**Hand-over after the visit to the industrial fire brigades**

Three refinery and tank-farm brigades want a tracked, remote-controlled firefighting robot with a water cannon. It goes in where a tank may burst or vapour may ignite, and the crew stays back. We expect to build 60 a year.

**Water**
- Two DN80 hoses at the tail, 12 bar at the inlet; 16 bar on test.
- 100 L/s at 10 bar at the nozzle, from solid jet to fog, changed from afar.
- Aim at least 90° to each side, 25° down and 80° up.
- It must hold its place at full flow, ahead or to the side, on wet concrete too.

**Moving**
- 5 km/h on the flat, and a 30° ramp without hoses.
- Drag charged hoses that pull back with 6 kN.
- Two hours of mixed work, most of it standing and spraying.

**Size**
- At most 2.6 m long, 1.35 m wide and 1.55 m high with the nozzle and everything else in any position. Plant gates and pipe racks set this.
- At most 1,350 kg, for their trailers.

**Surroundings**
- Zone 1, gas group IIB, T4. Rain, spray and mud; IP65.
- It stands close to flames and must protect itself from radiant heat.
- The operator needs a picture in daylight and in smoke, all round and 50° up and down, and readings for six gases.
- Anyone beside it must be able to stop it.

**Upkeep**
The brigades' own fitters look after it with hand tools in a plain vehicle workshop.

**Maker**
A builder of special vehicles, with the usual suppliers: forging, foundries, plastics and rubber moulding, extrusion, composites, machining, gear cutting, plate, sheet and tube work, coating, electronics and wiring.

---

**1. What the jet, the ramp and the hoses ask**

I design for 1,200 kg, which weighs 11.8 kN.

- Jet: water at 10 bar leaves at √(2 × 10⁶ / 1000) = 44.7 m/s. At 100 L/s it pushes back with 0.1 × 1000 × 44.7 = 4.5 kN.
- Ramp: 11.8 × sin 30° = 5.9 kN. Hoses on the flat: 6 kN.
- Ahead, a level jet needs a ground friction of 4.5 / 11.8 = 0.38. Aimed 22° down it also lifts the robot, and needs 4.15 / (11.8 − 1.7) = 0.41.

**2. Four swinging tracks, not two long ones**

Two long rigid tracks turn more easily: with 1.25 m on the ground, scrub at a friction of 0.7 is 0.7 × 11.8 × 1.25 / 4 = 2.6 kN m. But on rubble they balance on a crest and then drop. I choose four short units, each free to swing ±20° on a cross axle, with a spring damper to centre it. Their scrub is higher: 0.7 × 11.8 × 0.53 = 4.4 kN m.

In each unit two road wheels carry the load. Sprocket and idler stand 10 and 11 mm clear of the ground line.

The axles must carry the robot on two diagonal units: 5.9 kN at 200 mm from the hull, or 1.18 kN m. The 70 x 8 cross tube has a section modulus of 21,700 mm³, so it sees 54 MPa. S355 yields at 355, which is enough at rest; shocks and fatigue at the welds have still to be worked out.

**3. The motor rides on its track**

A motor in the hull would have to drive through the pivot and then by chain to a sprocket 312 mm away. Instead each unit carries a 3 kW flameproof motor and a 35:1 planetary reducer, whose own tapered rollers carry the sprocket.

- Torque: 9.5 N m × 35 × 0.93 = 309 N m; I rate it at 300, with 500 peak. The reducer allows 900.
- Pull: 300 / 0.172 = 1.74 kN each, 7.0 kN in all, against 6 kN.
- Speed: 18 teeth x 60 mm x 100 rpm = 6.5 km/h. Rated torque lasts to 3,000 motor rpm, or 5.6 km/h.
- Turning on the spot: 3.3 kN m rated and 5.5 peak, against 4.4. Dry asphalt therefore takes short-time torque.

The spring brakes hold 16 × 35 = 560 N m at each sprocket and have a hand release for towing.

**4. The water cannon goes on the nose**

On the deck, at 783 mm, the same monitor would have its elevation axis at 1,143 mm and reach 1,602 mm with the nozzle nearly upright. That breaks the height limit. On the nose the axis is at 930 mm and the top at 1,389 mm. The price is a turning moment when it sprays sideways.

Sideways tipping has a thin margin even on level ground: 4.5 × 0.93 = 4.2 kN m, or 4.8 at most with the jet aimed down, against 11.8 × 0.47 = 5.5. Ahead and 25° down it is thin too: about the rear axle, which lies 0.24 m up, the jet lifts with 4.5 × (0.69 × cos 25° + 1.37 × sin 25°) = 5.4 kN m, or 5.8 at the monitor's lowest aim of 30° down, against 11.8 × 0.54 = 6.4. A slope or a surge can use that up and lift the nose.

The nose is a folded 5 mm box under a 15 mm top plate. Two 6 mm webs behind it lead the jet's moment into floor and front cross tube.

**5. Two swivels that hold their aim**

Both axes share one swivel: a crossed roller bearing, a thin ball bearing at the neck, and a worm drive. The slew bearing sees 4.5 kN × 0.247 m = 1.1 kN m.

A spur drive would need a brake. The single-start worm has a lead angle of 4.1° and should hold by friction if that exceeds tan 4.1° = 0.07, to be tested under the jet's shaking. The jet passes 8 mm beside the slew axis, which is 36 N m; the drive gives 6.5 × 54 × 0.3 = 105 N m.

Two O-rings run in a stainless liner with weep holes between them, so a leak shows outside before it reaches the bearing.

The nozzle has a fixed baffle and a sliding sleeve. The ring between barrel and baffle is 2,340 mm², which passes 2,340 × 44.7 / 1000 = 105 L/s before losses.

**6. Power and sparks in Zone 1**

An engine would need clean air in smoke and vapour, so the robot is electric. Two 48 V, 100 Ah packs hold 9.6 kWh. With 80 % used, a mean draw of 2.8 kW lasts 2.7 h. Four motors at rated torque take 290 A; the packs give 400.

Drivers and controls share one cast aluminium flameproof box, 640 x 436 mm inside, designed for 10 bar on test. Without support its 19 mm lid would reach about 0.45 × 1 × 436² / 19² = 237 MPa, close to yield. Two posts with M16 bolts therefore tie it to the floor, besides 32 M8 screws. The stress that remains must be worked out before the test.

**7. Eyes, gases and heat**

A stainless head carries a visible and a thermal camera, with a full turn in pan and ±60° in tilt. Geared steppers drive both axes through 5:1 gears, and a slip ring passes power and video. Ribs and beams under its plinth stiffen the 2 mm deck; I estimate 65 Hz, against 30 Hz from the track pitch at full speed. But the belt's two staggered rows of lugs together strike at 60, too near for an estimate, so the deck beams must be made stiffer.

A branch of the main pipe feeds two spray nozzles and a curtain sprinkler through one valve. A six-gas detector sits under the vented plinth.

**8. How the pieces are made at 60 a year**

- Hull, side plates, shell: laser-cut and folded steel, welded. Hull sides are 8 mm, floors 5, skin 2. No tooling, and a changed hole costs nothing.
- Riser, elbow, control box: sand-cast A356 with milled faces. Patterns suit this number, and curved waterways need cores.
- Wheels, axles, sleeves, nozzle, flanges: turned. Seats that must line up are bored after welding.
- Swivel housings: milled from block.
- Sprockets: laser-cut 450 HB plate.
- Bought: belts, motors, reducers, dampers, packs, drivers, bearings, worm wheels, lamps, sensors, hose inlet.

**9. Cables and hoses**

Each track motor has one 24 mm cable, slack enough for the swing, which leaves high on the side facing the hull. Every cable to the control box ends in a keyed plug. The packs' leads hang in a loop, so the tray can be let down before they are unplugged. The monitor has a service loop at the slew axis and a coil at the nozzle's actuator.

**10. Assembly and service**

1. Weld and paint the hull; fit pipe, inlet and nose sensors.
2. Build the track units on the bench. Hang the dampers on the hull, slide the units on their axles, then fit the caps and bolt the dampers' lower ends.
3. Close the control box and lower it in on its two beams.
4. Lower the shell on its posts, then the deck with the camera head.
5. Bolt the monitor to the nose.
6. Fit side panels and track covers.
7. Raise both packs on their tray from below, last.

Belts are tensioned with spanners on jack screws. Three stop buttons, one on the tail and one on the side of each cheek, 640 mm up, drop motor power, and the brakes fall in.

**11. Check against the brief**

- Length 2.34 m, width 1.20 m, height 1.39 m at the worst positions: met as drawn, against 2.6, 1.35 and 1.55; to be measured again with the taller riser.
- Mass: not shown. 1,200 kg is the design figure, and the changes below may add 150 kg at most, which leaves nothing under 1,350; to be added up piece by piece before release, then weighed.
- 5 km/h: met, 5.6 at rated torque. 30° ramp and hose pull: to be tested, for grip too, as they need a friction of tan 30° = 0.58 and 6 / 11.8 = 0.51. The four tracks give 7.0 kN at rated torque against 5.9 and 6, or 13.2 × sin 30° = 6.6 on the ramp if the changes add all 150 kg, which leaves little for track losses, and as weight shifts to the rear tracks their motors must go above rated torque.
- 100 L/s at 10 bar: **missed** by estimate. In the 80 mm bores the water runs at 20 m/s, a velocity head of 2 bar, and only 2 bar may be lost on the way; the monitor's four bends alone take about 4 × 0.3 × 2 = 2.4. Its bores must grow to 100 mm, where they take 2.4 × 0.8⁴ = 0.98, with bigger swivels. Whether the other 1.0 bar covers inlet valves, pipe, spider and motor valve is still to be worked out from their loss figures, then tested, and tipping to be worked out again for the taller riser.
- Jet to fog: to be tested. Aim ±100°, −30° to +90°: met.
- Two DN80 hoses at the tail: met. 16 bar: main pipe 1.6 × 108.3 / (2 × 3) = 29 MPa, and even three times that at the branch's hole is well below 304's yield of about 200: met; castings to be tested.
- Holding its place: ahead it needs a friction of 0.41, which the belts must first prove on wet concrete, and with the jet 25° down the nose may lift; **missed** to the side on wet ground. I estimate that a full, level side jet turns the robot below a friction of about 0.75. A motor valve must limit the flow by aim and hull tilt, at some cost in pressure; its place in the pipe and its limits have still to be worked out. Will less flow to the side and steeply down do for the brigades?
- Two hours: to be tested. The packs last 2.7 h if the mean draw stays at 2.8 kW, which is my estimate; steady hose dragging empties them sooner.
- Zone 1 IIB T4: **missed** as it stands. The control box is designed for it and still needs its test, but the camera head holds ordinary steppers and cameras behind O-rings, with no proven flame path. A certified flameproof head must replace it, at more weight, for which the deck's stiffness has to be worked out again.
- IP65, heat protection: to be tested.
- Pictures: **missed** all round. A full turn and ±60° are met as movement, but the water cannon and the hull hide part of the view. Fixed flameproof day and thermal cameras must fill the gaps; their places and fields of view have still to be worked out. Six gases: met.
- Stopping it from beside: met, at the tail and on both sides near the nose. A button on the tail alone would be 1.6 m from whoever stands at the nose. The buttons don't shut off the water; I have to ask the brigades whether the motor valve should then close.
- Hand tools: met, with a screw puller and a lift table that come with each robot. Without the puller, pressed bushes and bearings would need a workshop press. A pivot bush sits tightest: at about 14 MPa it holds with 0.15 × 14 × π × 66 × 40 / 1000 = 17 kN, which a greased M20 screw pulls at 0.2 × 17 × 20 = 68 N m. The sleeve's wide bore runs on 8 mm behind each bush, where the puller's jaws grip. To let the packs down, the robot must stand over a pit or on stands.

Other weak spots: the hull clears the ground by 193 mm, but the reducers by only 80. The turned wheels take long on the lathe, an estimated hour for each idler.

The model that follows doesn't have five of these changes yet: motor valve, flameproof camera head, added cameras, stiffer deck beams and the monitor's wider bores. They hold up its release.

design.py (build123d, millimetres) builds the pieces and their assembly, and ends with product, the parts list, where each made piece names the folder of its shop programs. Its other words: bodies: what moves as one, the first standing still; joins: how the copies of a body hold; joints: a tree, each at 0 in the pose drawn; stops: copies that meet at the end of a range; loops: pins that close a linkage; couples: gears, screws, belts and cables; rolls: how it runs on the floor; cables: drawn only; order: each copy with the way it comes from, and how far; show: about six seconds of the product at work; along: threaded on before the wire is fixed; yearly: how many are made in a year; spec: the ratings, loads, sizes and flows of such a product; drives: what moves each axis; tools: tool points with their payload. Part 1 of 5:

FILE: design.py
"""Four-track firefighting robot. It is laid out with its nose to -x and its left side to -y; HEADING then turns it as it stands."""

import functools
from math import acos, atan, atan2, copysign, cos, degrees, hypot, pi, radians, sin, sqrt, tan

from build123d import *


# Track unit. Places are (x, y) from its pivot, x toward the sprocket and y up; w runs outboard from the middle of the belt.
UNITS = {"front left": (-1, -1), "front right": (-1, 1), "rear left": (1, -1), "rear right": (1, 1)}
PIVOT_X, PIVOT_Z, TRACK_Y, SWING = 540, 242, 470, 20  # pivot amidships
SPROCKET_AT, SPROCKET_R, SPROCKET_T, SPROCKET_TEETH, TOOTH_H = (310, -37), 160, 20, 18, 15
IDLER_AT, IDLER_R = (-371, -112), 84
IDLER_BACK, IDLER_OUT, FRAME_SHORT = 52, 18, 24  # drawn back, the idler lets the endless belt pass over teeth and rims, and the plates end short of it
ROAD_AT, ROAD_R = [(-110, -137), (84, -137)], 70
WHEELS_AT = [IDLER_AT, *ROAD_AT]
BELT_W, BELT_T, BELT_CORD, BELT_LINKS, LUG_H, HORN_W = 200, 20, 12, 37, 15, 25
BELT_PATH = [(*SPROCKET_AT, SPROCKET_R), (*IDLER_AT, IDLER_R), *[(*at, ROAD_R) for at in ROAD_AT]]
FRAME_PATH = [BELT_PATH[0], (IDLER_AT[0] + FRAME_SHORT, IDLER_AT[1], IDLER_R), *BELT_PATH[2:]]
FRAME_W, FRAME_T, FRAME_INSET, PIVOT_BOSS_D = 78, 12, 15, 94
FRAME_OUT = FRAME_W + FRAME_T
MUD_HOLE_AT, MUD_HOLE_D = (-215, -92), 90
SKID_W, SKID_T, SKID_GAP, SKID_RAMP, SKID_SLOPE, SKID_BEND_R = 24, 5, 3, 26, 15, 10  # steel runners, welded on the plates' edges
SKID_DEPTH = SKID_GAP + SKID_T  # depths are from the belt's inner face
SKIDS = {"Long skid": (108, [(0, 170), (0, 430), (1, 141), (3, 100)]), "Short skid": (64, [(2, 97)])}  # length of the sole, places: the belt's run and how far along it
BOW_TURN, BOW_ARC, BOW_R = 8, 222, SPROCKET_R - SKID_DEPTH
WHEEL_W, WHEEL_RIM, WHEEL_GROOVE = 70, 35, 38  # the horns have 2 of side play between the rims
WHEEL_BEARING, WHEEL_SEAL, AXLE_D = (25, 52, 15), (32, 52, 7), 25  # 6205-2RS in a hub packed with grease, behind a DIN 3760 lip seal
WHEEL_BEARING_W = WHEEL_W - WHEEL_SEAL[2] - 1
AXLE_SHOULDER_D, AXLE_END_W, AXLE_SEAL_W, SPACER_FLANGE = 31, FRAME_W - 0.5, 70, (42, 6)  # the axle ends short, so that its bolts clamp spacers and inner rings on its shoulders
SLEEVE_D, SLEEVE_SEAT_D, BUSH_D, BUSH_FLANGE, JOURNAL_D, STUB_D, END_PLAY = 78, 74, 66, 4, 60, 70, 0.3
SLEEVE_WAIST, BUSH_L = (72, 62), 40  # outside under the belt's horns, inside between the bushes
BUSH_GRIP = 0.09  # the bush is bored wider by what the press closes it
STUB_SHOULDER_W = FRAME_OUT + BUSH_FLANGE + END_PLAY
STUB_INNER_Y, CROSS_WALL, CAP_T = 220, 8, 10
REDUCER_D, REDUCER_L, REDUCER_PILOT_D, REDUCER_PCD, RATIO = 250, 80, 190, 222, 35
REDUCER_PLUGS, REDUCER_PLUG_W = 10, 62  # screw heads round the ring gear
HUB_PILOT_D, HUB_PCD = 100, 140
ADAPTER_L, ADAPTER_PCD = 60, 228
ADAPTER_HOLES = [a + b for a in range(0, 360, 90) for b in (-15, 15)]
MOTOR_SQUARE, MOTOR_L, MOTOR_PILOT_D, MOTOR_PCD = 200, 90, 180, 215  # IEC flange FF215
MOTOR_ENTRY, MOTOR_ENTRY_D, MOTOR_CABLE_D = (50, 55), 32, 24  # the cable leaves high on the side that faces the hull, where the motor shields it
ADAPTER_W = -FRAME_OUT - REDUCER_L
MOTOR_W = ADAPTER_W - ADAPTER_L
STOP_AT, STOP_D, STOP_ARM_T, STOP_ARM_W = (110, -15), 30, 20, -110
DAMPER_LOW, DAMPER_HIGH, PIN_D, PIN_SHOULDER, EYE_W = (-135, -40), (-135, 278), 16, 44.5, 20
DAMPER_STROKE = 100  # the swing takes 93 of it
SLIDE_BLOCK, JACK_BLOCK, JACK_GAP, JACK_RISE = (36, 30, 20), (20, 36, 25), IDLER_BACK, 14  # a socket spanner passes between screw and plate
JACK_X = IDLER_AT[0] + SLIDE_BLOCK[0] / 2 + JACK_GAP + JACK_BLOCK[0] / 2
COVER_PATH = [(*SPROCKET_AT, 157), (-342, -114, 86), (25, -153, 60)]
COVER_T, COVER_POST, RIM_W, SEAM_GAP = 2, 35, 19, 0.6
COVER_SCREWS = [(130, -35), (65, -26), (165, -156), (95, -158), (-65, -168), (-137, -166)]
COVER_BUFFERS = [(441, -37), (-350, -66)]
COVER_W = FRAME_OUT + COVER_POST

# Hull and nose
HULL_Y, HULL_T, FLOOR_T, CLEARANCE, HULL_TOP = 270, 8, 5, 200, 560
HULL_FRONT, HULL_REAR, HULL_EAR = -650, 590, 675
HULL_IN, FLOOR_Z = HULL_Y - HULL_T, CLEARANCE + FLOOR_T
SHELL_POSTS, SHELL_POST_D, SHELL_PLAY = [(-205, 440), (-330, 535), (205, 440), (330, 535)], 25, 0.5
WEB_T, WEB_REAR, WEB_KNEE, WEB_HEAD = 6, -480, 290, 35
LIFT_HOLES, LIFT_HOLE_D = [(-PIVOT_X, 525), (PIVOT_X, 525)], 28  # for shackles
RAIL_X, RAIL, BEAM_X, BEAM, BEAM_TOP, BEAM_HOLES = 410, (40, 15), 265, (50, 15), 550, (-13, 13)
TRAY_X, TRAY_PLAY, SILL = (-450, 480), 1, (970, 25, 10)  # the packs stand on a tray that is bolted up against two sills, and go down with it
TRAY_BOLTS_X, TRAY_BOLT_Y = range(-420, 451, 145), HULL_IN - 14
BATTERY, BATTERY_Y, BATTERY_FOOT_Y, BATTERY_POLES = (760, 170, 280), 148, 50, (45, 55)
PILOT_Z, PACK_BUS_Z = 100, 100  # the packs' sockets for the isolator's loop and for the bus; all lie low, where a hand reaches them once the tray is let down
MOTOR_WAY_Y, MOTOR_WAY_Z, MOTOR_WAY_D = TRACK_Y + MOTOR_W - MOTOR_ENTRY[1], {-1: 273, 1: 320}, 100  # where the motor cables enter the end walls, with room for the swing
CABLE_WAY_Z, CABLE_WAY_D, DRAINS_X, DRAIN_D = 365, 70, (-350, 0, 450), 20  # the hull drains; all that is electric in it is sealed by itself
NOSE_Y, NOSE_FRONT, NOSE_CHAMFER, NOSE_T, NOSE_LOW, NOSE_TOP, NOSE_TOP_T = 120, -905, 40, 5, 310, 570, 15
TOW_PLATE = (150, 80, 15)
FRONT_CAMERA_Z, NOSE_SENSOR_Y, NOSE_SENSOR_Z, NOSE_PORTS_Z = 395, 42, 502, (395, 425)
NOSE_STEM_D, CAMERA_PIN_D, CAMERA_PIN_R = 32, 5, 25  # the leads' plugs pass the stems' holes and nuts, and a pin keeps the driving camera upright
HATCH_X, HATCH, HATCH_LAP = -745, (130, 136), 22  # a hand hole under the nose
HATCH_BOLTS = [(HATCH_X + x, y) for x in (-55, 55) for y in (-80, 80)]

# Waterway: DN100 pipe and flanges after EN 1092 PN16
PIPE_D, PIPE_WALL, PIPE_BEND_R, SLOT_W = 114.3, 3, 102, 120
FLANGE_D, FLANGE_PCD, FLANGE_T, GASKET_T = 220, 180, 18, 2
FLANGE_SOCKET, PIPE_SLIP = 5, 4  # the pipe stands 5 deep in each flange and may slip 4 either way: it is tacked in its own hull, with both flanges screwed down
FLANGE_BOLTS = [22.5 + 45 * k for k in range(8)]
FLANGE_SCREWS, FLANGE_SCREW_PCD, FLANGE_SINK = (90, 180, 270), 190, 23
SLEW_X = -784
PIPE_Z = NOSE_TOP + FLANGE_SOCKET - PIPE_BEND_R
PIPE_FROM, PIPE_TO = SLEW_X + PIPE_BEND_R, HULL_REAR + FLANGE_SOCKET
BRANCH_X, BRANCH_D, BRANCH_THREAD = 520, 24, 16

# Shell. Sizes are on the inside of the sheet.
SKIN, SIDE_Y, SIDE_TOP, DECK_Z, DECK_CHAMFER, BROW_X, LIP_Z = 2, 348, 757, 781, 22, -456, 733
DECK_TOP, LIP_Y = DECK_Z + SKIN, SIDE_Y - SHELL_PLAY - SKIN
LEDGE = (50, 6, 12)  # the shell lands on its upper posts, and the deck on the shell
LEDGES = [(x, z + (SHELL_POST_D + LEDGE[1]) / 2) for x, z in SHELL_POSTS[1::2]] + [(x, LIP_Z - LEDGE[1] / 2) for x in (-410, 500)]
SIDE_CLIPS, CHEEK_CLIPS, SIDE_VENT = [(-438, 700), (-438, 676), (-438, 626), (612, 695), (612, 580), (712, 556), (-364, 405), (472, 402)], [(-475, -180), (-475, -255)], (-390, 680)  # screws for the clips of hoses and cables
DECK_SCREWS_X, DECK_SCREW_Z = (-387, -312, -48, 33, 463, 545), 745
CHEEK_X, CHEEK_IN, CHEEK_OUT, CHEEK_LOW, CHEEK_KNEE, CHEEK_TOP, CHEEK_TOP_X = -698, 147, 315, 355, 555, 735, -559
SKIRT_Z, NOTCH_Z, NOTCH_X = 358, 417, (-621, -380)
TAIL_TOP, TAIL_TIP, TAIL_UNDER = (573, DECK_Z), (780, 580), (712, 542)
HEADLAMP_Y, HEADLAMP_Z, HEADLAMP_D = 230, 459, 110
POCKET_Y, POCKET_Z = (226, 284), (625, 709)
PANEL_Y, PANEL_LOCKS, HANDLE_AT, DRIP_AT, LATCH_AT = 398, [(-122, 657), (232, 657)], (55, 643), (55, 694), (14, 377)
PANEL_OUTLINE = [(-212, 728), (515, 728), (515, 535), (343, 425), (257, 394), (-300, 394), (-419, 466), (-419, 585)]
PLINTH_X, PLINTH_Y, PLINTH_TOP, PLINTH_T, PLINTH_RAKE, PLINTH_PORT_Z, PLINTH_PORT_D = (-448, -127), 192, 862, 3, 14, 808, 22
DECK_BEAMS_X, DECK_BEAM, PLINTH_RIB_Y, PLINTH_RIB_H = (-432, -112), (6, 40), 77, 60  # ribs and beams lead the camera head's weight to the deck's lips
HOOD_X, HOOD_Y, HOOD_TOP = (222, 446), LIP_Y + SKIN, 828
HOOD_PROFILE = [(HOOD_Y, DECK_Z - DECK_CHAMFER), (HOOD_Y, 790), (304, HOOD_TOP), (180, HOOD_TOP), (150, 816)]
ANTENNA_AT, ANTENNA_L, SPRINKLER_AT, MARKER_AT, MARKER_HOLES = (472, 270), 414, (190, -52), (352, 772), [(-50, 0), (50, 0)]
STOP_BUTTON_Y, NOSE_STOP_AT, REAR_LAMP_Y, ISOLATOR_Y, GAS_Y = 0, (-520, 640), 250, 140, 122

# Control box, flameproof after IEC 60079-1 (Ex d IIB): it holds an explosion inside it, 10 bar on test, and the lid's faced joint, 15 wide, quenches the flame
BOX_X, BOX_Y, BOX_H, BOX_T, BOX_CORNER, BOX_FILLET = 320, 218, 135, 14, 20, 5  # sizes are on the inside, at the floor
BOX_FLANGE, BOX_FLANGE_T, BOX_SPOT, LID_T, CHASSIS_T = 42, 20, 2, 19, 6  # the walls are cast thicker by the depth of the sockets' spot faces; the lid is faced from plate of 20
LID_SEAL_OUT, LID_SEAL_CORD, LID_GROOVE, LID_SCREW_OUT = 21, 3, (4, 2.3), 32  # the O-ring lies outside the flame path
STAYS, STAY_D, STAY_PAD, STAY_WASHER = [(-95, 0), (95, 0)], 40, (330, 136, 4), (16.7, 30, 2)  # two posts tie the lid to the floor, which is thicker round them
CHASSIS_PAD, CHASSIS_PAD_Y = (510, 100, 6), 135  # the drivers' heat goes through these into the floor
CHASSIS_SCREWS = [(x, y) for x in (-244, -73, 73, 244) for y in (-172, 172)]
BOX_FLOOR = BEAM_TOP + BOX_T
BOX_RIM, CHASSIS_Z = BOX_FLOOR + BOX_H, BOX_FLOOR + CHASSIS_PAD[2] + CHASSIS_T
BOX_FEET, BOX_FOOT_D = [(x, y) for x in (-BEAM_X, BEAM_X) for y in (-241, 241)], 26  # outside the walls, tapped from below
LID_SCREWS = [(x, s * (BOX_Y + LID_SCREW_OUT)) for x in range(-308, 309, 88) for s in (-1, 1)] + [(s * (BOX_X + LID_SCREW_OUT), y) for y in range(-189, 190, 54) for s in (-1, 1)]
PORT_Z, SIDE_PORT_Z, MOTOR_PORT, PACK_PORT, SOCKET_STEM, SOCKET_HEX, SPOT_MARGIN = 655, 640, (170, 600), (85, 605), 10, 8, 11
POLES_Y, CHARGE_X = (BATTERY_Y - BATTERY_POLES[0], BATTERY_Y + BATTERY_POLES[0]), (140, 182)
FRONT_PORTS = {"left lamp": -150, "camera": -110, "left sensor": -75, "right sensor": -40, "left stop": 0, "encoders": 40, "monitor": 75, "right stop": 110, "right lamp": 150}
REAR_PORTS = {"left lamp": -70, "stop": -25, "valve": 25, "right lamp": 70}
DECK_PORTS = {"camera": -50, "gas": 0, "marker": 50, "antenna": 100}  # behind the side panels, where a hand unplugs the deck before it is lifted
PORTS = {  # thread, bore, then (end, y, z) in the end walls and (side, x) in the side walls
    "Motor": (32, 25, [(end, side * MOTOR_PORT[0], MOTOR_PORT[1]) for end, side in UNITS.values()], []),
    "Power": (25, 15, [(1, side * y, PORT_Z) for side in (-1, 1) for y in POLES_Y], [(1, x) for x in CHARGE_X]),
    "Signal": (16, 11, [(end, y, PORT_Z) for end, wall in ((-1, FRONT_PORTS), (1, REAR_PORTS)) for y in wall.values()] + [(1, side * PACK_PORT[0], PACK_PORT[1]) for side in (-1, 1)],
               [(side, x) for side in (-1, 1) for name, x in DECK_PORTS.items() if side > 0 or name != "gas"]),
}
DEVICES = {  # length, width, height, places
    "Track driver": (150, 100, 45, [(x, y) for x in (-160, 160) for y in (-135, 135)]),
    "Contactor": (50, 60, 70, [(0, -170)]),
    "Main fuse": (60, 36, 40, [(235, 0)]),
    "Track fuses": (120, 56, 35, [(0, -92)]),
    "Branch fuses": (56, 44, 35, [(235, -52)]),
    "Safety relay": (60, 50, 60, [(235, 52)]),
    "Control fuses": (168, 24, 30, [(-160, 198)]),
    "Minus busbar": (90, 30, 30, [(0, 92)]),
    "Converter": (100, 90, 40, [(0, 165)]),
    "Controller": (100, 110, 40, [(0, 0)]),
    "Radio": (80, 55, 30, [(130, -54), (130, 54)]),
}
BOARD, BOARD_AT, BOARD_POST = (150, 130, 1.6), (-200, 0), 8
BOARD_HOLES = [(x, y) for x in (-70, 70) for y in (-60, 0, 60)] + [(0, -60), (0, 60)]
BOARD_PLUGS = {"supply": (50, -51), "stop": (18, -54), "slew": (-67, -35), "elevation": (-67, 16), "pattern": (-67, 46), "bus": (66, 15),
               "left lamp": (-14, 56), "right lamp": (14, 56), "rear lamps": (34, 56), "valve": (54, 56)}
POWER_PEG_X, POWER_PEGS_Y = 3.2, {"supply": 8, "stop": 6.2}  # Mega-Fit headers of four and of two ways, so that their leads can't be swapped

# Monitor. Both swivels share housing, spigot, worm and wheel; their z runs from the housing's foot.
BORE, SPIGOT_D, SWIVEL_BEARING = 80, 90, (90, 115, 13)  # SX011818 and 6818
SWIVEL_D, SWIVEL_H, SWIVEL_PCD, WORM_Z, WORM_BOX_Y, WORM_SQUARE = 142, 61, 128, 33, 60, 56
SWIVEL_HOLES = range(15, 360, 30)  # in the housing's foot and in the spigot's collar
SWIVEL_BEARINGS_Z, SEAL_DEPTH, CLAMP_GAP = (4, 45), 23, 0.2  # the lower bearing locates, the upper one steadies the wheel
REGISTER_H = SWIVEL_BEARINGS_Z[0]  # the housing stands clear by the gap, so that its screws clamp the crossed rollers' split ring between register and shoulder
SHOULDER_D, SHOULDER_Z = 107, (REGISTER_H + SWIVEL_BEARING[2], 22)
SLEW_RANGE, DOWEL_ANGLE, DOWEL, DOWEL_R, DOWEL_Z = 100, 120, (12, 40), 53, 9  # two dowels in the riser meet a stop on the housing, which keeps nozzle and jet off shell and cameras
SLEW_STOP, SLEW_STOP_X, SLEW_STOP_PITCH = (16, 25), 86, 30
COLLAR_D, COLLAR_T, COLLAR_PCD, NOSE_L = 130, 12, 110, 10
COLLAR_BOSS = 21  # riser and elbow are solid this deep behind a collar, so that a wall stays between its screws' holes and the water
COLLAR_Z = SWIVEL_H + 1
SEAL_CORD, SEAL_GROOVE_D, SEAL_GROOVE_W, SEAL_BORE, SEAL_LEAD = 2.5, 86, 3.4, 90.3, 1
LINER_D, LINER_SINK, LINER_STEP, LINER_STEP_Z = 100, 3, 2, -12  # two seals run in a stainless liner; its bore and its seat are stepped, so that no ring slides over a hole
WET_SEAL_Z, WEEP_Z, WEEP_D, WEEP_ANGLE = -19.5, -9.5, 3, 60  # what passes the first seal runs out between the two, and never reaches the bearing
MODULE, WHEEL_TEETH, WHEEL_FACE, WORM_D, WORM_L, BACKLASH = 2, 54, 20, 28, 44, 0.15
WORM_NECK_D, WORM_CONE = 20, 6  # the thread runs out on cones of 45 degrees, which leave its ends blunt
LEAD_ANGLE = degrees(atan(MODULE / sqrt(WORM_D**2 - MODULE**2)))
WORM_LEAD = pi * MODULE / cos(radians(LEAD_ANGLE))
WORM_X = (WHEEL_TEETH * WORM_LEAD / pi + WORM_D) / 2
WORM_BEARING, WORM_BEARING_Y = (15, 35, 11), 44  # 6202
WORM_SCREWS, WORM_FLANGE_T, TERMINAL_PORTS = [(-18, 22), (22, -22)], 7, [(2, 18), (2, -3)]
KEY, KEY_DEPTH = (8, 5, 22), 3  # DIN 6885 low form
BASE_Z, BASE_H, BASE_FLANGE_T, BASE_SEAT = NOSE_TOP + FLANGE_T + GASKET_T, 82, 22, 21
SWIVEL_Z = BASE_Z + BASE_H
FOOT_Z, RISER_LEAN, ELEVATION_Z, ELEVATION = SWIVEL_Z + COLLAR_Z + COLLAR_T, 15, 930, 30
RISER_H = (ELEVATION_Z - FOOT_Z) / cos(radians(RISER_LEAN))
ELEVATION_X = SLEW_X - RISER_H * sin(radians(RISER_LEAN))
RISER_D, RISER_DOME, RISER_OUT, RISER_FACE, RISER_FLANGE_T, CAST_WALL = 94, (130, 106), 141, 77, 14, 7
ELBOW_FACE, JET_Y, SPOUT_X, SPOUT_D, SPOUT_PCD, SPIDER_T = RISER_FACE - COLLAR_Z - COLLAR_T, 8, 195, 114, 102, 20
ELBOW_ROWS = [(0, 55, 55, 76), (35, 55, 55, 74), (70, 51, 54, 68), (105, 41, 53, 60), (140, 25, 53, 55), (170, 12, 53, 53), (190, JET_Y, 53, 53)]  # along the jet, middle, half width, half height
HOOD_PAD, GAUGE_PAD, ACTUATOR_PAD = (0, 54, 92), (168, 14, 62), (165, JET_Y, 66)
NOZZLE_FLANGE_T, BARREL_L, SLEEVE_L, SLEEVE_D_HEAD = 14, 204, 245, 158  # barrel and baffle leave a ring of 2340 mm2: 100 L/s at 10 bar
SLEEVE_FOG, SLEEVE_JET, SLEEVE_BORE, HEAD_Z, HEAD_T = -13, 12, 134, 171, 20  # drawn back, the sleeve lets a cone of 110 degrees pass; pushed out, it gathers it to a jet
BAFFLE_D, BAFFLE_FROM, BAFFLE_T, BAFFLE_SOCKET, STEM_D = 112, 199, 35, 8, 20
ACTUATOR_DROP, ACTUATOR_EYE, ACTUATOR_STOCK, ACTUATOR_TURN = 88, 195, 2.5, 65  # turned to the right, where it passes over the slew motor with the nozzle down
CLEVIS, CLEVIS_WALL, CLEVIS_SEAT, CLEVIS_SCREWS = (44, 20, 28), 4, SLEEVE_D_HEAD / 2 - 0.7, [(-16, 0), (16, 0)]  # on a flat of the sleeve
CLEVIS_PIN_D, CLEVIS_PIN_H, CLEVIS_FLOAT = 5, ACTUATOR_DROP + 8 - CLEVIS_SEAT, 2  # the pin floats in slots, so that the rod takes no side load
GUIDE_BAND, GUIDE_BANDS_Z, GUIDE_BORE = (87.4, 90.4, 9.7), (49, 128), 90.5  # the sleeve slides on two PTFE bands and clears the barrel
SPOUT_BOSS = (44, 40)  # full length round the spider's seat, and its cone

# Camera head. Its z runs from the top of the plinth.
CAMERA_X, POST_D, POST_WALL, POST_H, POST_FOOT_T, POST_LID_T = -308, 186, 8, 115, 6, 10
COLUMN_D, COLUMN_WALL, COLUMN_TOP, COLUMN_FLOOR_Z = 160, 6, 388, 141
TILT_Z, EYE_Y, EYE_D, EYE_WALL, EYE_FRONT, EYE_L, BEZEL_T = 270, 180, 120, 5, 112, 226, 10
EYE_HUB_D, SHAFT_SLOT = 40, -15
PAN_BEARINGS_Z, PAN_GEAR_Z, PAN_PLATE_Z, PINION_RISE = (105, 124), 90, 79, 11
GEAR_TEETH, PINION_TEETH, GEAR_FACE, GEAR_BACKLASH = 100, 20, 10, 0.1  # module 1
GEAR_CENTRES = (GEAR_TEETH + PINION_TEETH) / 2 + 0.3  # with room for the scatter of sheet and welds
TILT_BEARING, TRUNNION_Y, TRUNNION_D, TILT_SHAFT_Y, TILT_GEAR_Y = (25, 47, 12), (66, 98), 64, 127, 25  # 6005
TILT_SEAL, SHAFT_END_D, SHAFT_STEP_Y = (32, 47, 7), 23, 115  # DIN 3760; the shaft's ends are stepped, so that their O-rings pass under the set screws' holes
TILT_BEARING_Y = TRUNNION_Y[1] - TILT_SEAL[2] - 1
PLUG_L, PLUG_STEP, PLUG_SEAL_Z, SEAT_CUT, MOUTH_CUT = 22, 10.5, -18, 2, 4  # bezels and cap seal in a turned seat, behind a wider mouth that has the screw holes
MAGNET, HOME_GAP, PAN_HOME, TILT_HOME = (6, 3), 6, (-39, 0), (-31, -27)  # a magnet in each gear passes a Hall switch at the axis's zero
SHADE_R, SHADE_T, SHADE_ARC, SHADE_ROLL, SHADE_POSTS = 72, 1.5, 166, 12, (-60, 70)
SHADE_POST_H, VISOR = SHADE_R - EYE_D / 2 - 0.3, [(SHADE_ARC / 2, 0), (55, 24), (25, 38)]  # the visor: angle from the crown, overhang
WINDOW_D, GUARD_PITCH, GUARD_BAR, POST_GLANDS = 56, 18, 2, (-30, 30)

SEAT_GRIP, SEAT_PLAY = 0.01, 0.02  # a bearing's seat that is pressed, k5 and M7, and one that slides, g6
EDGE_BREAK, RELIEF_L = 0.2, 5  # on the cut edges of large sheets, but for the short ones in the reliefs of their bends
SMALL_GROOVE = (3.1, 2.7)  # for a 2 mm O-ring: what it takes off the diameter, and its width
PITCH = {3: 0.5, 4: 0.7, 5: 0.8, 6: 1, 8: 1.25, 10: 1.5, 12: 1.75, 16: 2}
CLEAR = {3: 3.4, 4: 4.5, 5: 5.5, 6: 6.6, 8: 9, 10: 11, 12: 13.5, 16: 18}
X, Y, Z = Vector(1, 0, 0), Vector(0, 1, 0), Vector(0, 0, 1)
BELOW, ABOVE = (Align.CENTER, Align.CENTER, Align.MAX), (Align.CENTER, Align.CENTER, Align.MIN)


# ---------------------------------------------------------------- features


def put(at, z=Z, x=None):
    """A place with its z axis along z."""
    return Plane(at, x_dir=x, z_dir=z).location


def polar(d, angles):
    return [(d / 2 * cos(radians(a)), d / 2 * sin(radians(a))) for a in angles]


def spaced(count, first=0):
    return [first + 360 * k / count for k in range(count)]


def outline(points, plane=Plane.XY, radius=0):
    """A sketch of a polygon, with rounded corners if a radius is given."""
    with BuildSketch(plane) as sketch:
        with BuildLine():
            Polyline(*points, close=True)
        make_face()
        if radius:
            fillet(sketch.vertices(), radius)
    return sketch.sketch


def prism(points, low, high, plane=Plane.XY, radius=0, mode=Mode.ADD):
    extrude(outline(points, plane.offset(low), radius), amount=high - low, dir=plane.z_dir, mode=mode)


def oblong(length, width, x=0, y=0):
    return [(x + a * length / 2, y + b * width / 2) for a, b in ((-1, -1), (1, -1), (1, 1), (-1, 1))]


def rod(d, low, high, at=(0, 0), plane=Plane.XY, mode=Mode.ADD):
    with Locations(plane.location * Pos(*at, low)):
        Cylinder(d / 2, high - low, align=ABOVE, mode=mode)


def tube(d, bore, low, high):
    rod(d, low, high)
    rod(bore, low, high, mode=Mode.SUBTRACT)


def flatted(d, flat, z):
    """A sketch at z of a round with a flat at x = flat."""
    with BuildSketch(Plane.XY.offset(z)) as sketch:
        Circle(d / 2)
        with Locations((flat + d / 2, 0)):
            Rectangle(d, d, mode=Mode.SUBTRACT)
    return sketch.sketch


def turned(outside, inside=(), edge=0.5):
    """A body of revolution about z. Each row is (diameter, from, to), or (diameter, from, to, diameter there) for a cone; square outer corners are chamfered."""
    run = lambda rows: [p for d, a, b, *cone in rows for p in ((d / 2, a), ((cone[0] if cone else d) / 2, b))]
    corners = run(outside) + (run(inside)[::-1] or [(0, outside[-1][2]), (0, outside[0][1])])
    corners = [Vector(p) for k, p in enumerate(corners) if p != corners[k - 1]]
    points = []
    for before, corner, after in zip(corners[-1:] + corners, corners, corners[1:] + corners[:1]):
        a, b = corner - before, after - corner
        if edge and corner.X and min(a.length, b.length) > 2.4 * edge and a.normalized().cross(b.normalized()).Z > 0.99:
            points += [corner - a.normalized() * edge, corner + b.normalized() * edge]
        else:
            points.append(corner)
    revolve(outline(points, Plane.XZ), Axis.Z)


def bored(d, low, high, lead=0.5):
    """A through bore with a lead-in at each end."""
    revolve(outline([(0, low), (d / 2 + lead, low), (d / 2, low + lead), (d / 2, high - lead), (d / 2 + lead, high), (0, high)], Plane.XZ), Axis.Z, mode=Mode.SUBTRACT)


def groove(root_d, low, width):
    revolve(outline(oblong(20, width, root_d / 2 + 10, low + width / 2), Plane.XZ), Axis.Z, mode=Mode.SUBTRACT)


def drill(places, way, d, depth):
    """Holes that start at the places and run along way."""
    with Locations(*[put(at, way) for at in places]):
        Cylinder(d / 2, depth, align=ABOVE, mode=Mode.SUBTRACT)


def tap(places, way, d, depth):
    """Blind threads; the core hole runs three pitches further and ends in the drill's point."""
    core, bottom = (d - PITCH[d]) / 2, depth + 3 * PITCH[d]
    with BuildPart() as hole:
        revolve(outline([(0, 0), (d / 2, 0), (d / 2, depth), (core, depth), (core, bottom), (0, bottom + core / tan(radians(59)))], Plane.XZ), Axis.Z)
    with Locations(*[put(at, way) for at in places]):
        add(hole.part, mode=Mode.SUBTRACT)


def level(points, z):
    return [(x, y, z) for x, y in points]


def wrapping(circles, more=0):
    """For each circle of a taut loop, anticlockwise: its centre, its radius, and the directions at which the loop meets and leaves it."""
    leave = [atan2(b[1] - a[1], b[0] - a[0]) - acos((a[2] - b[2]) / hypot(b[0] - a[0], b[1] - a[1])) for a, b in zip(circles, circles[1:] + circles[:1])]
    return [(Vector(x, y), r + more, leave[k - 1], leave[k - 1] + (leave[k] - leave[k - 1]) % (2 * pi)) for k, (x, y, r) in enumerate(circles)]


def ray(angle):
    return Vector(cos(angle), sin(angle))


def wrapped(circles, more=0):
    """A sketch of the loop round the circles, grown by more."""
    arcs = [[centre + ray(a) * r for a in (start, (start + end) / 2, end)] for centre, r, start, end in wrapping(circles, more)]
    with BuildSketch() as sketch:
        with BuildLine():
            for arc, following in zip(arcs, arcs[1:] + arcs[:1]):
                ThreePointArc(*arc)
                Line(arc[2], following[0])
        make_face()
    return sketch.sketch


def folded(facets, thickness, out, radius=None, gap=0.25):
    """Sheet metal. Facets are polygons on the inner skin; each is folded from the first one before it that shares an edge with it.
    out is the side on which the metal of the first lies. Other shared edges are left open by gap, for a weld."""
    radius = radius or thickness
    facets = [[Vector(p) for p in facet] for facet in facets]
    edges = lambda f: list(zip(f, f[1:] + f[:1]))
    normal = lambda f: sum((a.cross(b) for a, b in edges(f)), Vector()).normalized()
    shared = lambda f, g: next(((a, b) for a, b in edges(f) if all(any((p - q).length < 1e-6 for q in g) for p in (a, b))), None)
    if normal(facets[0]).dot(Vector(out)) < 0:
        facets[0].reverse()
    parents = {k: next(j for j in range(k) if shared(facets[j], facets[k])) for k in range(1, len(facets))}
    for k, j in parents.items():
        if (shared(facets[j], facets[k])[0] - shared(facets[k], facets[j])[0]).length < 1e-6:
            facets[k].reverse()
    normals, flats = [normal(f) for f in facets], [list(f) for f in facets]

    def trim(k, j, by):
        a, b = shared(facets[k], facets[j])
        inward, kept = normals[k].cross(b - a).normalized(), []
        for p, q in edges(flats[k]):
            u, v = (p - a).dot(inward) - by, (q - a).dot(inward) - by
            kept += [p] * (u >= 0) + ([p + (q - p) * (u / (u - v))] if u * v < 0 else [])
        flats[k] = kept
        return a + inward * by, inward

    for k in parents:
        for j in range(k):
            if j != parents[k] and shared(facets[j], facets[k]):
                trim(j, k, gap), trim(k, j, gap)
    folds = []
    for k, j in parents.items():
        a, b = shared(facets[j], facets[k])
        along, angle = (b - a).normalized(), radians(normals[j].get_angle(normals[k]))
        side = 1 if normals[j].cross(normals[k]).dot(along) > 0 else -1
        skin = radius if side > 0 else radius + thickness
        folds.append((along, side, skin, angle, {j: trim(j, k, skin * tan(angle / 2)), k: trim(k, j, skin * tan(angle / 2))}))
    for flat, n in zip(flats, normals):
        plane = Plane(flat[0], z_dir=n)
        prism([tuple(plane.to_local_coords(p))[:2] for p in flat], 0, thickness, plane)
    for along, side, skin, angle, lines in folds:
        spans = [[p.dot(along) for p in flats[k] if abs((p - at).dot(inward)) < 1e-6] for k, (at, inward) in lines.items()]
        low, high = max(map(min, spans)) + gap * (len(facets) > 3), min(map(max, spans)) - gap * (len(facets) > 3)
        j = min(lines)
        start = lines[j][0] + along * (low - lines[j][0].dot(along))
        section = outline(oblong(high - low, thickness, (high - low) / 2, thickness / 2), Plane(start, x_dir=along, z_dir=along.cross(normals[j])))
        revolve(section, Axis(start - normals[j] * side * skin, along * side), degrees(angle))


def break_edges(sheet, thickness, edge, spared=()):
    """Chamfers the outline and the cut-outs on both skins of a sheet, but for the lines spared; an edge of 0 leaves it as the laser cuts it."""
    if edge:
        skins = sheet.faces().filter_by(lambda face: 2 * face.area > thickness * face.outer_wire().length)
        folds = sheet.faces().filter_by(GeomType.CYLINDER).edges().filter_by(GeomType.LINE) & skins.filter_by(GeomType.PLANE).edges()
        chamfer([line for line in skins.edges() if line not in [*folds, *spared] and not line.is_closed and line.length > RELIEF_L], edge)


def strip(profile, low, high, point):
    """Facets of a folded strip: the profile drawn from low to high; point turns (u, v, along) into (x, y, z)."""
    return [[point(*a, low), point(*b, low), point(*b, high), point(*a, high)] for a, b in zip(profile, profile[1:])]


def teeth(count, module, backlash, helix=0):
    """A sketch of involute teeth of 20 degrees, one of them on the x axis."""
    pitch_r, pressure = count * module / cos(radians(helix)) / 2, atan(tan(radians(20)) / cos(radians(helix)))
    base, root, tip, foot = pitch_r * cos(pressure), pitch_r - 1.25 * module, pitch_r + module, 0.25 * module
    involute = lambda a: tan(a) - a
    half = lambda r: (pi / count - backlash / pitch_r) / 2 + involute(pressure) - involute(acos(min(base / r, 1)))
    at = lambda r, side, more=0: ray(side * (half(r) + more / r)) * r
    low = max(base, root + foot)
    with BuildLine(mode=Mode.PRIVATE) as tooth:
        for side in (-1, 1):
            Line(at(root, side, foot), at(low, side))
            ThreePointArc(at(low, side), at((low + tip) / 2, side), at(tip, side))
        ThreePointArc(at(tip, -1), at(tip, 0), at(tip, 1))
        Line(at(root, 1, foot), ray(2 * pi / count - half(root) - foot / root) * root)
    with BuildSketch() as sketch:
        add(Face(Wire([edge.rotate(Axis.Z, a) for a in spaced(count) for edge in tooth.wire().edges()])))
    return sketch.sketch


# ---------------------------------------------------------------- standard parts

HEADS = {
    "ISO4762": {3: (5.5, 3, 2.5), 4: (7, 4, 3), 5: (8.5, 5, 4), 6: (10, 6, 5), 8: (13, 8, 6), 10: (16, 10, 8), 12: (18, 12, 10)},
    "ISO7380": {4: (7.6, 2.2, 2.5), 5: (9.5, 2.75, 3), 6: (10.5, 3.3, 4), 8: (14, 4.4, 5)},
    "ISO10642": {10: (22.4, 0, 6)},
    "ISO4017": {6: (10, 4, 0), 8: (13, 5.3, 0), 10: (16, 6.4, 0), 12: (18, 7.5, 0), 16: (24, 10, 0)},
}
WIDE_WASHER = (8.4, 24, 2)  # ISO 7093
CLINCH = {5: (6.4, 8.7, 2)}  # shank, body, height
SCREWS = {  # stainless A4-80; those that turn or shake most are set with high-strength thread lock, the rest with medium
    "Reducer screw, thread lock": ("ISO4762", 10, 30), "Sprocket bolt, thread lock": ("ISO4762", 12, 40),
    "Adapter screw": ("ISO4762", 8, 75), "Motor screw": ("ISO4762", 12, 100),
    "Axle bolt, thread lock": ("ISO4017", 12, 30), "Idler bolt": ("ISO4017", 12, 50), "Jack screw": ("ISO4017", 10, 100),
    "Pivot bolt, thread lock": ("ISO4017", 16, 35), "Damper bolt, thread lock": ("ISO4017", 8, 16), "Cover screw": ("ISO7380", 6, 12),
    "Battery screw, thread lock": ("ISO4762", 10, 20), "Tray bolt, thread lock": ("ISO4017", 8, 16), "Hatch bolt, thread lock": ("ISO4017", 6, 12),
    "Beam screw": ("ISO4762", 8, 25), "Box screw": ("ISO4762", 10, 35), "Chassis screw": ("ISO4762", 6, 16), "Stay bolt": ("ISO4017", 16, 55),
    "Lid screw": ("ISO4762", 8, 35), "Device screw": ("ISO4762", 5, 10), "Board screw": ("ISO4762", 3, 6),
    "Flange screw": ("ISO10642", 10, 30), "Inlet screw": ("ISO10642", 10, 35), "Flange bolt": ("ISO4017", 16, 40),
    "Shell screw, thread lock": ("ISO4017", 8, 20), "Deck screw, thread lock": ("ISO7380", 5, 10), "Panel screw, thread lock": ("ISO7380", 8, 20),
    "Clip screw": ("ISO7380", 5, 12), "Marker screw": ("ISO7380", 5, 10), "Fitting screw": ("ISO7380", 4, 12), "Detector screw": ("ISO4762", 3, 8),
    "Base screw": ("ISO4762", 6, 70), "Riser screw": ("ISO4762", 6, 20), "Collar screw, thread lock": ("ISO4762", 6, 16), "Stop screw, thread lock": ("ISO7380", 6, 35),
    "Worm bolt": ("ISO4017", 6, 16), "Worm screw": ("ISO4762", 6, 16), "Terminal screw": ("ISO4762", 6, 20), "Nozzle screw": ("ISO4762", 6, 25),
    "Stem bolt, thread lock": ("ISO4017", 10, 35), "Baffle screw, thread lock": ("ISO4762", 10, 40), "Monitor screw": ("ISO4762", 6, 12), "Lug screw, thread lock": ("ISO4762", 4, 10),
    "Camera screw": ("ISO4762", 5, 20), "Pan gear screw": ("ISO4762", 5, 25), "Head screw, thread lock": ("ISO4762", 5, 10), "Stepper screw": ("ISO4762", 3, 10),
    "Bezel screw": ("ISO7380", 4, 12), "Shade screw, thread lock": ("ISO7380", 5, 10), "Module screw": ("ISO4762", 4, 12),
    "Hub set screw": ("ISO4026", 6, 8), "Pinion set screw": ("ISO4026", 4, 5),
}


def hexagon(across_flats, low, high, mode=Mode.ADD):
    prism(polar(across_flats / cos(pi / 6), spaced(6)), low, high, mode=mode)


@functools.cache
def make_screw(name):
    standard, d, length = SCREWS[name]
    across, height, key = HEADS[standard][d] if standard in HEADS else (0, 0, d / 2)
    with BuildPart() as screw:
        neck = (d - across) / 2 if standard == "ISO10642" else 0
        shank = [(d - 1, -length, 0.5 - length, d), (d, 0.5 - length, neck)]
        head = {"ISO10642": [(d, neck, 0, across)], "ISO4762": [(across, 0, height)], "ISO7380": [(across, 0, 0.3 * height), (across, 0.3 * height, height, 0.55 * across)]}.get(standard, [])
        turned(shank + head, edge=0)
        if key:
            hexagon(key, height - 0.55 * (height or -neck or d), height, Mode.SUBTRACT)
        else:
            hexagon(across, 0, height)
    return screw.part


@functools.cache
def make_screw_head(d, height):
    """What shows of a screw that belongs to a bought unit."""
    with BuildPart() as head:
        turned([(d, -1, height / 2), (d, height / 2, height, d - height)], edge=0)
        hexagon(d / 2, 0, height, Mode.SUBTRACT)
    return head.part


@functools.cache
def make_nut(d, across_flats, height):
    with BuildPart() as nut:
        hexagon(across_flats, 0, height)
        rod(d, 0, height, mode=Mode.SUBTRACT)
    return nut.part


@functools.cache
def make_stop_nut(d, across_flats, height, overall):
    """A nut with a nylon insert."""
    with BuildPart() as nut:
        hexagon(across_flats, 0, height)
        rod(0.93 * across_flats, height, overall)
        rod(d, 0, overall, mode=Mode.SUBTRACT)
    return nut.part


@functools.cache
def make_ring(inner, outer, height, edge=0):
    with BuildPart() as ring:
        turned([(outer, 0, height)], [(inner, 0, height)], edge)
    return ring.part


def make_inner_ring(bore, outside, width):
    return make_ring(bore, bore + 0.32 * (outside - bore), width, 0.4)


def make_outer_ring(bore, outside, width):
    return make_ring(bore + 0.32 * (outside - bore) + 0.2, outside, width, 0.4)


@functools.cache
def make_o_ring(bore, cord):
    with BuildPart() as ring:
        Torus((bore + cord) / 2, cord / 2)
    return ring.part


@functools.cache
def make_lip_seal(bore, outside, width):
    """Its lip is drawn as it is before the shaft widens it."""
    with BuildPart() as seal:
        turned([(outside, 0, width)], [(bore + 4, 0, width - 3, bore - 0.4), (bore - 0.4, width - 3, width - 2), (bore + 2, width - 2, width)], 0)
    return seal.part


@functools.cache
def make_clinch_nut(d):
    shank, body, height = CLINCH[d]
    with BuildPart() as nut:
        turned([(shank, -0.9, 0), (body, 0, height)], [(d, -0.9, height)], 0)
    return nut.part


@functools.cache
def make_standoff(d, across_flats, length, stud):
    """A hexagon spacer with a stud below and a thread above."""
    with BuildPart() as post:
        hexagon(across_flats, 0, length)
        rod(d, -stud, 0)
        rod(d, max(length - 2.2 * d, 2), length, mode=Mode.SUBTRACT)
    return post.part


@functools.cache
def make_gland(d, bore):
    with BuildPart() as gland:
        hexagon(d + 4, 0, 4)
        turned([(d, -8, 4), (d + 5, 4, 18), (d + 5, 18, 23, d - 2)], edge=0)
        rod(bore, -8, 23, mode=Mode.SUBTRACT)
    return gland.part


@functools.cache
def make_socket(d, bore):
    with BuildPart() as socket:
        hexagon(d + 5, 0, SOCKET_HEX)
        turned([(d, -SOCKET_STEM, SOCKET_HEX), (d + 2, SOCKET_HEX, SOCKET_HEX + 12)], edge=0)
        Hole(bore / 2)
    return socket.part


@functools.cache
def make_plug(d, bore):
    """Its coupling nut screws on to the socket; z = 0 is its mouth."""
    with BuildPart() as plug:
        turned([(d + 8, 0, 18), (d + 3, 18, 32, bore + 4)], [(d + 2, 0, 12), (bore, 12, 32)], 0)
    return plug.part


# ---------------------------------------------------------------- track unit


def belt_links(phase):
    """Places on the belt's inner face, one a link, from the sprocket's first tooth: x along the belt, z outward."""
    loop, stretches = wrapping(BELT_PATH, BELT_CORD), []
    for (centre, r, start, end), (following, next_r, *_) in zip(loop, loop[1:] + loop[:1]):
        stretches.append((r * (end - start), lambda s, c=centre, r=r, a=start: (c + ray(a + s / r) * r, a + s / r)))
        stretches.append(((following + ray(end) * next_r - centre - ray(end) * r).length, lambda s, c=centre, r=r, a=end: (c + ray(a) * r + ray(a + pi / 2) * s, a)))
    length, places = sum(s[0] for s in stretches), []
    for k in range(BELT_LINKS):
        s = (-loop[0][2] % (2 * pi) * loop[0][1] + (k + phase) * length / BELT_LINKS) % length
        for span, point in stretches:
            if 0 <= s < span:
                at, angle = point(s)
                places.append(put(at - ray(angle) * BELT_CORD, ray(angle), ray(angle + pi / 2)))
            s -= span
    return places


@functools.cache
def make_belt():
    """Rubber track 200 x 60 x 37 with steel cores, windows for the sprocket and two rows of guide horns."""
    lugs = []
    for side in (-1, 1):
        with BuildPart() as lug:
            edge = side * BELT_W / 2
            extrude(outline([(-21, side * 14), (21, side * 14), (21, side * 52), (13, side * 64), (13, edge), (-13, edge), (-13, side * 64), (-21, side * 52)], Plane.XY.offset(BELT_T - 3)), amount=LUG_H + 3, dir=Z)
        lugs.append(lug.part)
    with BuildPart() as belt:
        extrude(wrapped(BELT_PATH, BELT_T), amount=BELT_W / 2, both=True)
        extrude(wrapped(BELT_PATH), amount=BELT_W / 2, both=True, mode=Mode.SUBTRACT)
        add([place * lug for lug, phase in zip(lugs, (0.25, 0.75)) for place in belt_links(phase)])
        with Locations(*[place * Pos(0, w, -5) for place in belt_links(0.5) for w in (-HORN_W, HORN_W)]):
            Box(20, 16, 18)
        with Locations(*[place * Pos(0, 0, 10) for place in belt_links(0)]):
            Box(36, SPROCKET_T + 5, BELT_T + 10, mode=Mode.SUBTRACT)
    return belt.part


def skid_places(name):
    """Where straight skids lie: x along the belt's inner face, y inward."""
    loop = wrapping(BELT_PATH)
    return [put(centre + ray(end) * r + ray(end + pi / 2) * along, Z, ray(end + pi / 2)) for run, along in SKIDS[name][1] for centre, r, _, end in [loop[run]]]


BOW_PLACE = Pos(*SPROCKET_AT) * Rot(Z=BOW_TURN)


def skid_back(name, ramp):
    """The corners of a straight skid's back, from the end of one ramp to the end of the other."""
    half = SKIDS[name][0] / 2
    side = [(half, SKID_DEPTH), (half + ramp, SKID_DEPTH + ramp * tan(radians(SKID_SLOPE)))]
    return [(-x, y) for x, y in side[::-1]] + side


def skid(name):
    """A runner with ramped ends that carries the belt over kerbs and keeps it off the side plate."""
    with BuildPart() as runner:
        facets = strip(skid_back(name, SKID_RAMP), -SKID_W / 2, SKID_W / 2, lambda x, y, z: (x, y, z))
        folded([facets[k] for k in (1, 0, 2)], SKID_T, -Y, SKID_BEND_R)
    return runner.part


def make_long_skid():
    return skid("Long skid")


def make_short_skid():
    return skid("Short skid")


def make_bow_skid():
    """Its ends curve on past the belt's straight runs, down to the plate's edge."""
    with BuildPart() as runner:
        revolve(Rot(Z=-BOW_ARC / 2) * outline(oblong(SKID_T, SKID_W, BOW_R + SKID_T / 2), Plane.XZ), Axis.Z, BOW_ARC)
    return runner.part


def frame_plate(seat_d):
    """What both side plates have: outline, seats for skids and pivot, holes for axles and mud, and the idler's slot."""
    extrude(wrapped(FRAME_PATH, -FRAME_INSET), amount=FRAME_T / 2, both=True)
    rod(PIVOT_BOSS_D, -FRAME_T / 2, FRAME_T / 2)
    rod(2 * BOW_R, -FRAME_T / 2, FRAME_T / 2, SPROCKET_AT)
    for name in SKIDS:
        back = skid_back(name, 2.5 * SKID_RAMP)
        for place in skid_places(name):
            prism(back + [(x, 3 * FRAME_INSET) for x, _ in (back[-1], back[0])], -FRAME_T / 2, FRAME_T / 2, Plane(place), SKID_BEND_R)
    drill([(*MUD_HOLE_AT, -FRAME_T)], Z, MUD_HOLE_D, 2 * FRAME_T)
    drill([(0, 0, -FRAME_T)], Z, seat_d, 2 * FRAME_T)
    drill(level(ROAD_AT, -FRAME_T), Z, CLEAR[12], 2 * FRAME_T)
    with BuildSketch() as slot:
        with Locations((IDLER_AT[0] + (IDLER_BACK - IDLER_OUT) / 2, IDLER_AT[1])):
            SlotCenterToCenter(IDLER_BACK + IDLER_OUT, CLEAR[12])
    extrude(slot.sketch, amount=FRAME_T, both=True, mode=Mode.SUBTRACT)


def make_inner_plate():
    with BuildPart() as plate:
        frame_plate(SLEEVE_SEAT_D + 0.4)
        drill([(*SPROCKET_AT, -FRAME_T)], Z, REDUCER_PILOT_D + 0.4, 2 * FRAME_T)
        drill([(SPROCKET_AT[0] + x, SPROCKET_AT[1] + y, -FRAME_T) for x, y in polar(REDUCER_PCD, spaced(6, 30))], Z, CLEAR[10], 2 * FRAME_T)
        drill([(*DAMPER_LOW, -FRAME_T)], Z, PIN_D + 0.3, 2 * FRAME_T)
        with BuildSketch():  # the stop pin runs in this slot
            middle, reach = degrees(atan2(STOP_AT[1], STOP_AT[0])), SWING - degrees(1 / hypot(*STOP_AT))
            with BuildLine() as path:
                CenterArc((0, 0), hypot(*STOP_AT), middle - reach, 2 * reach)
            SlotArc(path.edge(), STOP_D + 2)
        extrude(amount=FRAME_T, both=True, mode=Mode.SUBTRACT)
    return plate.part


def make_outer_plate():
    with BuildPart() as plate:
        frame_plate(SLEEVE_SEAT_D + 0.4)
        drill([(*SPROCKET_AT, -FRAME_T)], Z, 220, 2 * FRAME_T)  # hand hole for the sprocket bolts
        drill(level(COVER_SCREWS + COVER_BUFFERS, -FRAME_T), Z, 6, 2 * FRAME_T)
    return plate.part


def make_sprocket():
    step, tip = 2 * pi / SPROCKET_TEETH, SPROCKET_R + TOOTH_H
    with BuildPart() as sprocket:
        with BuildSketch():
            with BuildLine():
                for k in range(SPROCKET_TEETH):
                    on = lambda r, across: ray(k * step + across / r) * r
                    RadiusArc(on(SPROCKET_R, -16), on(tip, -7), -40)
                    Line(on(tip, -7), on(tip, 7))
                    RadiusArc(on(tip, 7), on(SPROCKET_R, 16), -40)
                    RadiusArc(on(SPROCKET_R, 16), on(SPROCKET_R, step * SPROCKET_R - 16), -SPROCKET_R)
            make_face()
            Circle((HUB_PILOT_D + 0.3) / 2, mode=Mode.SUBTRACT)
            with PolarLocations(HUB_PCD / 2, 6):
                Circle(CLEAR[12] / 2, mode=Mode.SUBTRACT)
            with PolarLocations(115, 6, 30):
                Circle(25, mode=Mode.SUBTRACT)
        extrude(amount=SPROCKET_T / 2, both=True)
    return sprocket.part


def make_reducer_housing():
    """Planetary wheel drive; z = 0 is the face on the side plate."""
    with BuildPart() as housing:
        turned([(REDUCER_D, -REDUCER_L, 0), (REDUCER_PILOT_D, 0, 52)], [(MOTOR_PILOT_D, -REDUCER_L, 6 - REDUCER_L), (50, 6 - REDUCER_L, 0), (130, 0, 52)], 1)
        drill(level(polar(REDUCER_PCD, spaced(6, 30)), 0), -Z, 10, 22)
        drill(level(polar(ADAPTER_PCD, ADAPTER_HOLES), -REDUCER_L), Z, 8, 20)
        with Locations(*radial(REDUCER_D, -REDUCER_PLUG_W, spaced(REDUCER_PLUGS))):
            add(make_screw_head(16, 3))
    return housing.part


def make_reducer_hub():
    face = FRAME_OUT - SPROCKET_T / 2
    with BuildPart() as hub:
        turned([(129.8, 0.1, 53), (170, 53, face), (HUB_PILOT_D - 0.05, face, face + SPROCKET_T)], edge=1)
        drill(level(polar(HUB_PCD, spaced(6)), face), -Z, 12, 24)
    return hub.part


def make_reducer_sun():
    with BuildPart() as sun:
        turned([(49.8, -REDUCER_L - 22, -0.1)])
        extrude(flatted(28.02, 11.01, -REDUCER_L - 22), amount=52, mode=Mode.SUBTRACT)
    return sun.part

def make_motor_adapter():
    """z = 0 is the face on the reducer."""
    with BuildPart() as adapter:
        turned([(MOTOR_PILOT_D - 0.06, -5, 0), (REDUCER_D, 0, ADAPTER_L)], [(160, -5, ADAPTER_L - 6), (MOTOR_PILOT_D, ADAPTER_L - 6, ADAPTER_L)], 1)
        drill(level(polar(ADAPTER_PCD, ADAPTER_HOLES), 0), Z, CLEAR[8], ADAPTER_L)
        tap(level(polar(MOTOR_PCD, spaced(4, 45)), ADAPTER_L), -Z, 12, 27)
    return adapter.part


MOTOR_ENTRIES = [Vector(MOTOR_SQUARE / 2, side * MOTOR_ENTRY[0], MOTOR_ENTRY[1]) for side in (-1, 1)]


def make_track_motor():
    """z = 0 is the flange; the side at +x has two cable entries, and the end shield the screw that lifts the brake for towing."""
    with BuildPart() as motor:
        prism(oblong(MOTOR_SQUARE, MOTOR_SQUARE), 0, MOTOR_L, radius=28)
        chamfer(motor.faces().sort_by(Axis.Z)[-1].edges(), 4)
        rod(MOTOR_PILOT_D - 0.06, -5, 0)
        prism(oblong(MOTOR_SQUARE + 2, MOTOR_SQUARE + 2), 22, 24, mode=Mode.SUBTRACT)  # seam between flange and case
        prism(oblong(MOTOR_SQUARE - 3, MOTOR_SQUARE - 3), 22, 24, radius=26.5)
        drill(MOTOR_ENTRIES, -X, MOTOR_ENTRY_D, 12)
        hexagon(17, MOTOR_L, MOTOR_L + 8)
        rod(130, 4, MOTOR_L - 12, mode=Mode.SUBTRACT)
        rod(30, -5, 4, mode=Mode.SUBTRACT)
        drill(level(polar(MOTOR_PCD, spaced(4, 45)), 0), Z, CLEAR[12], MOTOR_L)
        drill(level(polar(MOTOR_PCD, spaced(4, 45)), MOTOR_L), -Z, 20, 13)
    return motor.part


def make_blanking_plug():
    with BuildPart() as plug:
        turned([(MOTOR_ENTRY_D, -8, 0), (MOTOR_ENTRY_D + 6, 0, 5)])
        hexagon(12, -1, 5, Mode.SUBTRACT)
    return plug.part


def make_track_rotor():
    with BuildPart() as rotor:
        turned([(29.8, -38, 4.2), (129, 4.2, MOTOR_L - 12.2)], edge=0)
        extrude(flatted(28, 11, -38), amount=-50)
    return rotor.part


def spool(radius):
    """A wheel whose two rims run either side of the belt's guide horns."""
    seat, bore = WHEEL_BEARING_W - WHEEL_BEARING[2], WHEEL_BEARING[1] - SEAT_GRIP
    with BuildPart() as wheel:
        turned([(2 * radius, -WHEEL_W, WHEEL_W)], [(bore, -WHEEL_W, -seat), (45, -seat, seat), (bore, seat, WHEEL_W)], 1)
        revolve(outline(oblong(radius, 2 * (WHEEL_W - WHEEL_RIM), 1.5 * radius - WHEEL_GROOVE), Plane.XZ), Axis.Z, mode=Mode.SUBTRACT)
    return wheel.part


def make_idler():
    return spool(IDLER_R)


def make_road_wheel():
    return spool(ROAD_R)


def make_wheel_axle():
    shoulder, journal = WHEEL_BEARING_W - WHEEL_BEARING[2], AXLE_D - SEAT_PLAY
    with BuildPart() as axle:
        turned([(journal, -AXLE_END_W, -shoulder), (AXLE_SHOULDER_D, -shoulder, shoulder), (journal, shoulder, AXLE_END_W)])
        for side in (-1, 1):
            groove(AXLE_D - SMALL_GROOVE[0], side * AXLE_SEAL_W - SMALL_GROOVE[1] / 2, SMALL_GROOVE[1])
            tap([(0, 0, side * AXLE_END_W)], Z * -side, 12, 25)
    return axle.part


def make_axle_spacer():  # the wheel's seal runs on it, an O-ring seals its bore, and its flange bridges the idler's slot
    length, bore, (flange_d, flange_t) = FRAME_W - WHEEL_BEARING_W, AXLE_D + 0.05, SPACER_FLANGE
    with BuildPart() as spacer:
        turned([(WHEEL_SEAL[0], 0, length - flange_t), (flange_d, length - flange_t, length)], [(bore + 1, 0, 1.5, bore), (bore, 1.5, length)])
    return spacer.part


def make_slide_block():
    with BuildPart() as block:
        prism(oblong(*SLIDE_BLOCK[:2]), 0, SLIDE_BLOCK[2], radius=3)
        drill([(0, 0, 0)], Z, CLEAR[12], SLIDE_BLOCK[2])
    return block.part


def make_jack_block():
    with BuildPart() as block:
        Box(*JACK_BLOCK, align=ABOVE)
        drill([(-JACK_BLOCK[0] / 2, 0, JACK_RISE)], X, 10, JACK_BLOCK[0])
    return block.part


def make_pivot_sleeve():  # welded into the inner plate, and its seats bored afterwards
    seat = FRAME_OUT - BUSH_L - 8  # leaves room for a puller's jaws behind the bushes
    with BuildPart() as sleeve:
        turned([(SLEEVE_SEAT_D, -FRAME_OUT, -FRAME_W), (SLEEVE_D, -FRAME_W, FRAME_W), (SLEEVE_SEAT_D, FRAME_W, FRAME_OUT)],
               [(BUSH_D, -FRAME_OUT, -seat), (SLEEVE_WAIST[1], -seat, seat), (BUSH_D, seat, FRAME_OUT)])
        for w in (-HORN_W, HORN_W):
            groove(SLEEVE_WAIST[0], w - 13, 26)
        drill([(-SLEEVE_D / 2, 0, 0)], X, 6, 10)  # grease goes in between the bushes and drives the dirt out at both ends
    return sleeve.part


def make_grease_nipple():
    with BuildPart() as nipple:
        hexagon(7, 0, 3)
        turned([(6, -5.5, 0), (4.8, 0, 6.5), (6.5, 6.5, 8.5), (6.5, 8.5, 10.5, 4)], edge=0)
    return nipple.part


def make_pivot_bush():
    with BuildPart() as bush:
        turned([(BUSH_D + BUSH_GRIP, -BUSH_L, 0), (SLEEVE_SEAT_D - 1, 0, BUSH_FLANGE)], [(JOURNAL_D + BUSH_GRIP, -BUSH_L, BUSH_FLANGE)], 0.8)
    return bush.part


def make_pivot_cap():
    with BuildPart() as cap:
        Cylinder(SLEEVE_SEAT_D / 2, CAP_T, align=ABOVE)
        Hole(CLEAR[16] / 2)
    return cap.part


def make_damper_pin():
    tip = PIN_SHOULDER + EYE_W + 1
    with BuildPart() as pin:
        turned([(PIN_D, 1 - HULL_T, 0), (30, 0, PIN_SHOULDER), (PIN_D - 0.1, PIN_SHOULDER, tip)])
        tap([(0, 0, tip)], -Z, 8, 16)
    return pin.part


def make_damper_body():
    """Self-centring spring damper; the eye is at the origin and the tube runs along x."""
    with BuildPart() as body:
        rod(34, -EYE_W / 2, EYE_W / 2)
        rod(16, 14, 26, plane=Plane.YZ)
        rod(40, 24, 236, plane=Plane.YZ)
        rod(14.1, 56, 236, plane=Plane.YZ, mode=Mode.SUBTRACT)
        Hole(PIN_D / 2)
    return body.part


def make_damper_rod():
    with BuildPart() as piston:
        rod(34, -EYE_W / 2, EYE_W / 2)
        rod(14, 14, 204, plane=Plane.YZ)
        Hole(PIN_D / 2)
    return piston.part


def make_track_cover(edge=EDGE_BREAK):
    with BuildPart() as cover:
        extrude(wrapped(COVER_PATH), amount=COVER_T / 2, both=True)
        drill(level(COVER_SCREWS, -COVER_T), Z, CLEAR[6], 2 * COVER_T)
        break_edges(cover, COVER_T, edge)
    return cover.part


def make_cover_buffer():  # as long as before the cover presses on it
    with BuildPart() as buffer:
        turned([(6, -8, 0), (20, 0, COVER_POST + 0.5)], edge=0)
    return buffer.part


def make_cover_rim(edge=EDGE_BREAK):
    (big, big_r, _, angle), (small, small_r, *_) = wrapping(COVER_PATH)[:2]
    with BuildPart() as rim:
        extrude(wrapped(COVER_PATH), amount=RIM_W / 2, both=True)
        extrude(wrapped(COVER_PATH, -COVER_T), amount=RIM_W / 2, both=True, mode=Mode.SUBTRACT)
        with Locations(put((big + small + ray(angle) * (big_r + small_r)) / 2, Z, ray(angle))):  # butt seam
            Box(10, SEAM_GAP, RIM_W, mode=Mode.SUBTRACT)
        break_edges(rim, COVER_T, edge)
    return rim.part
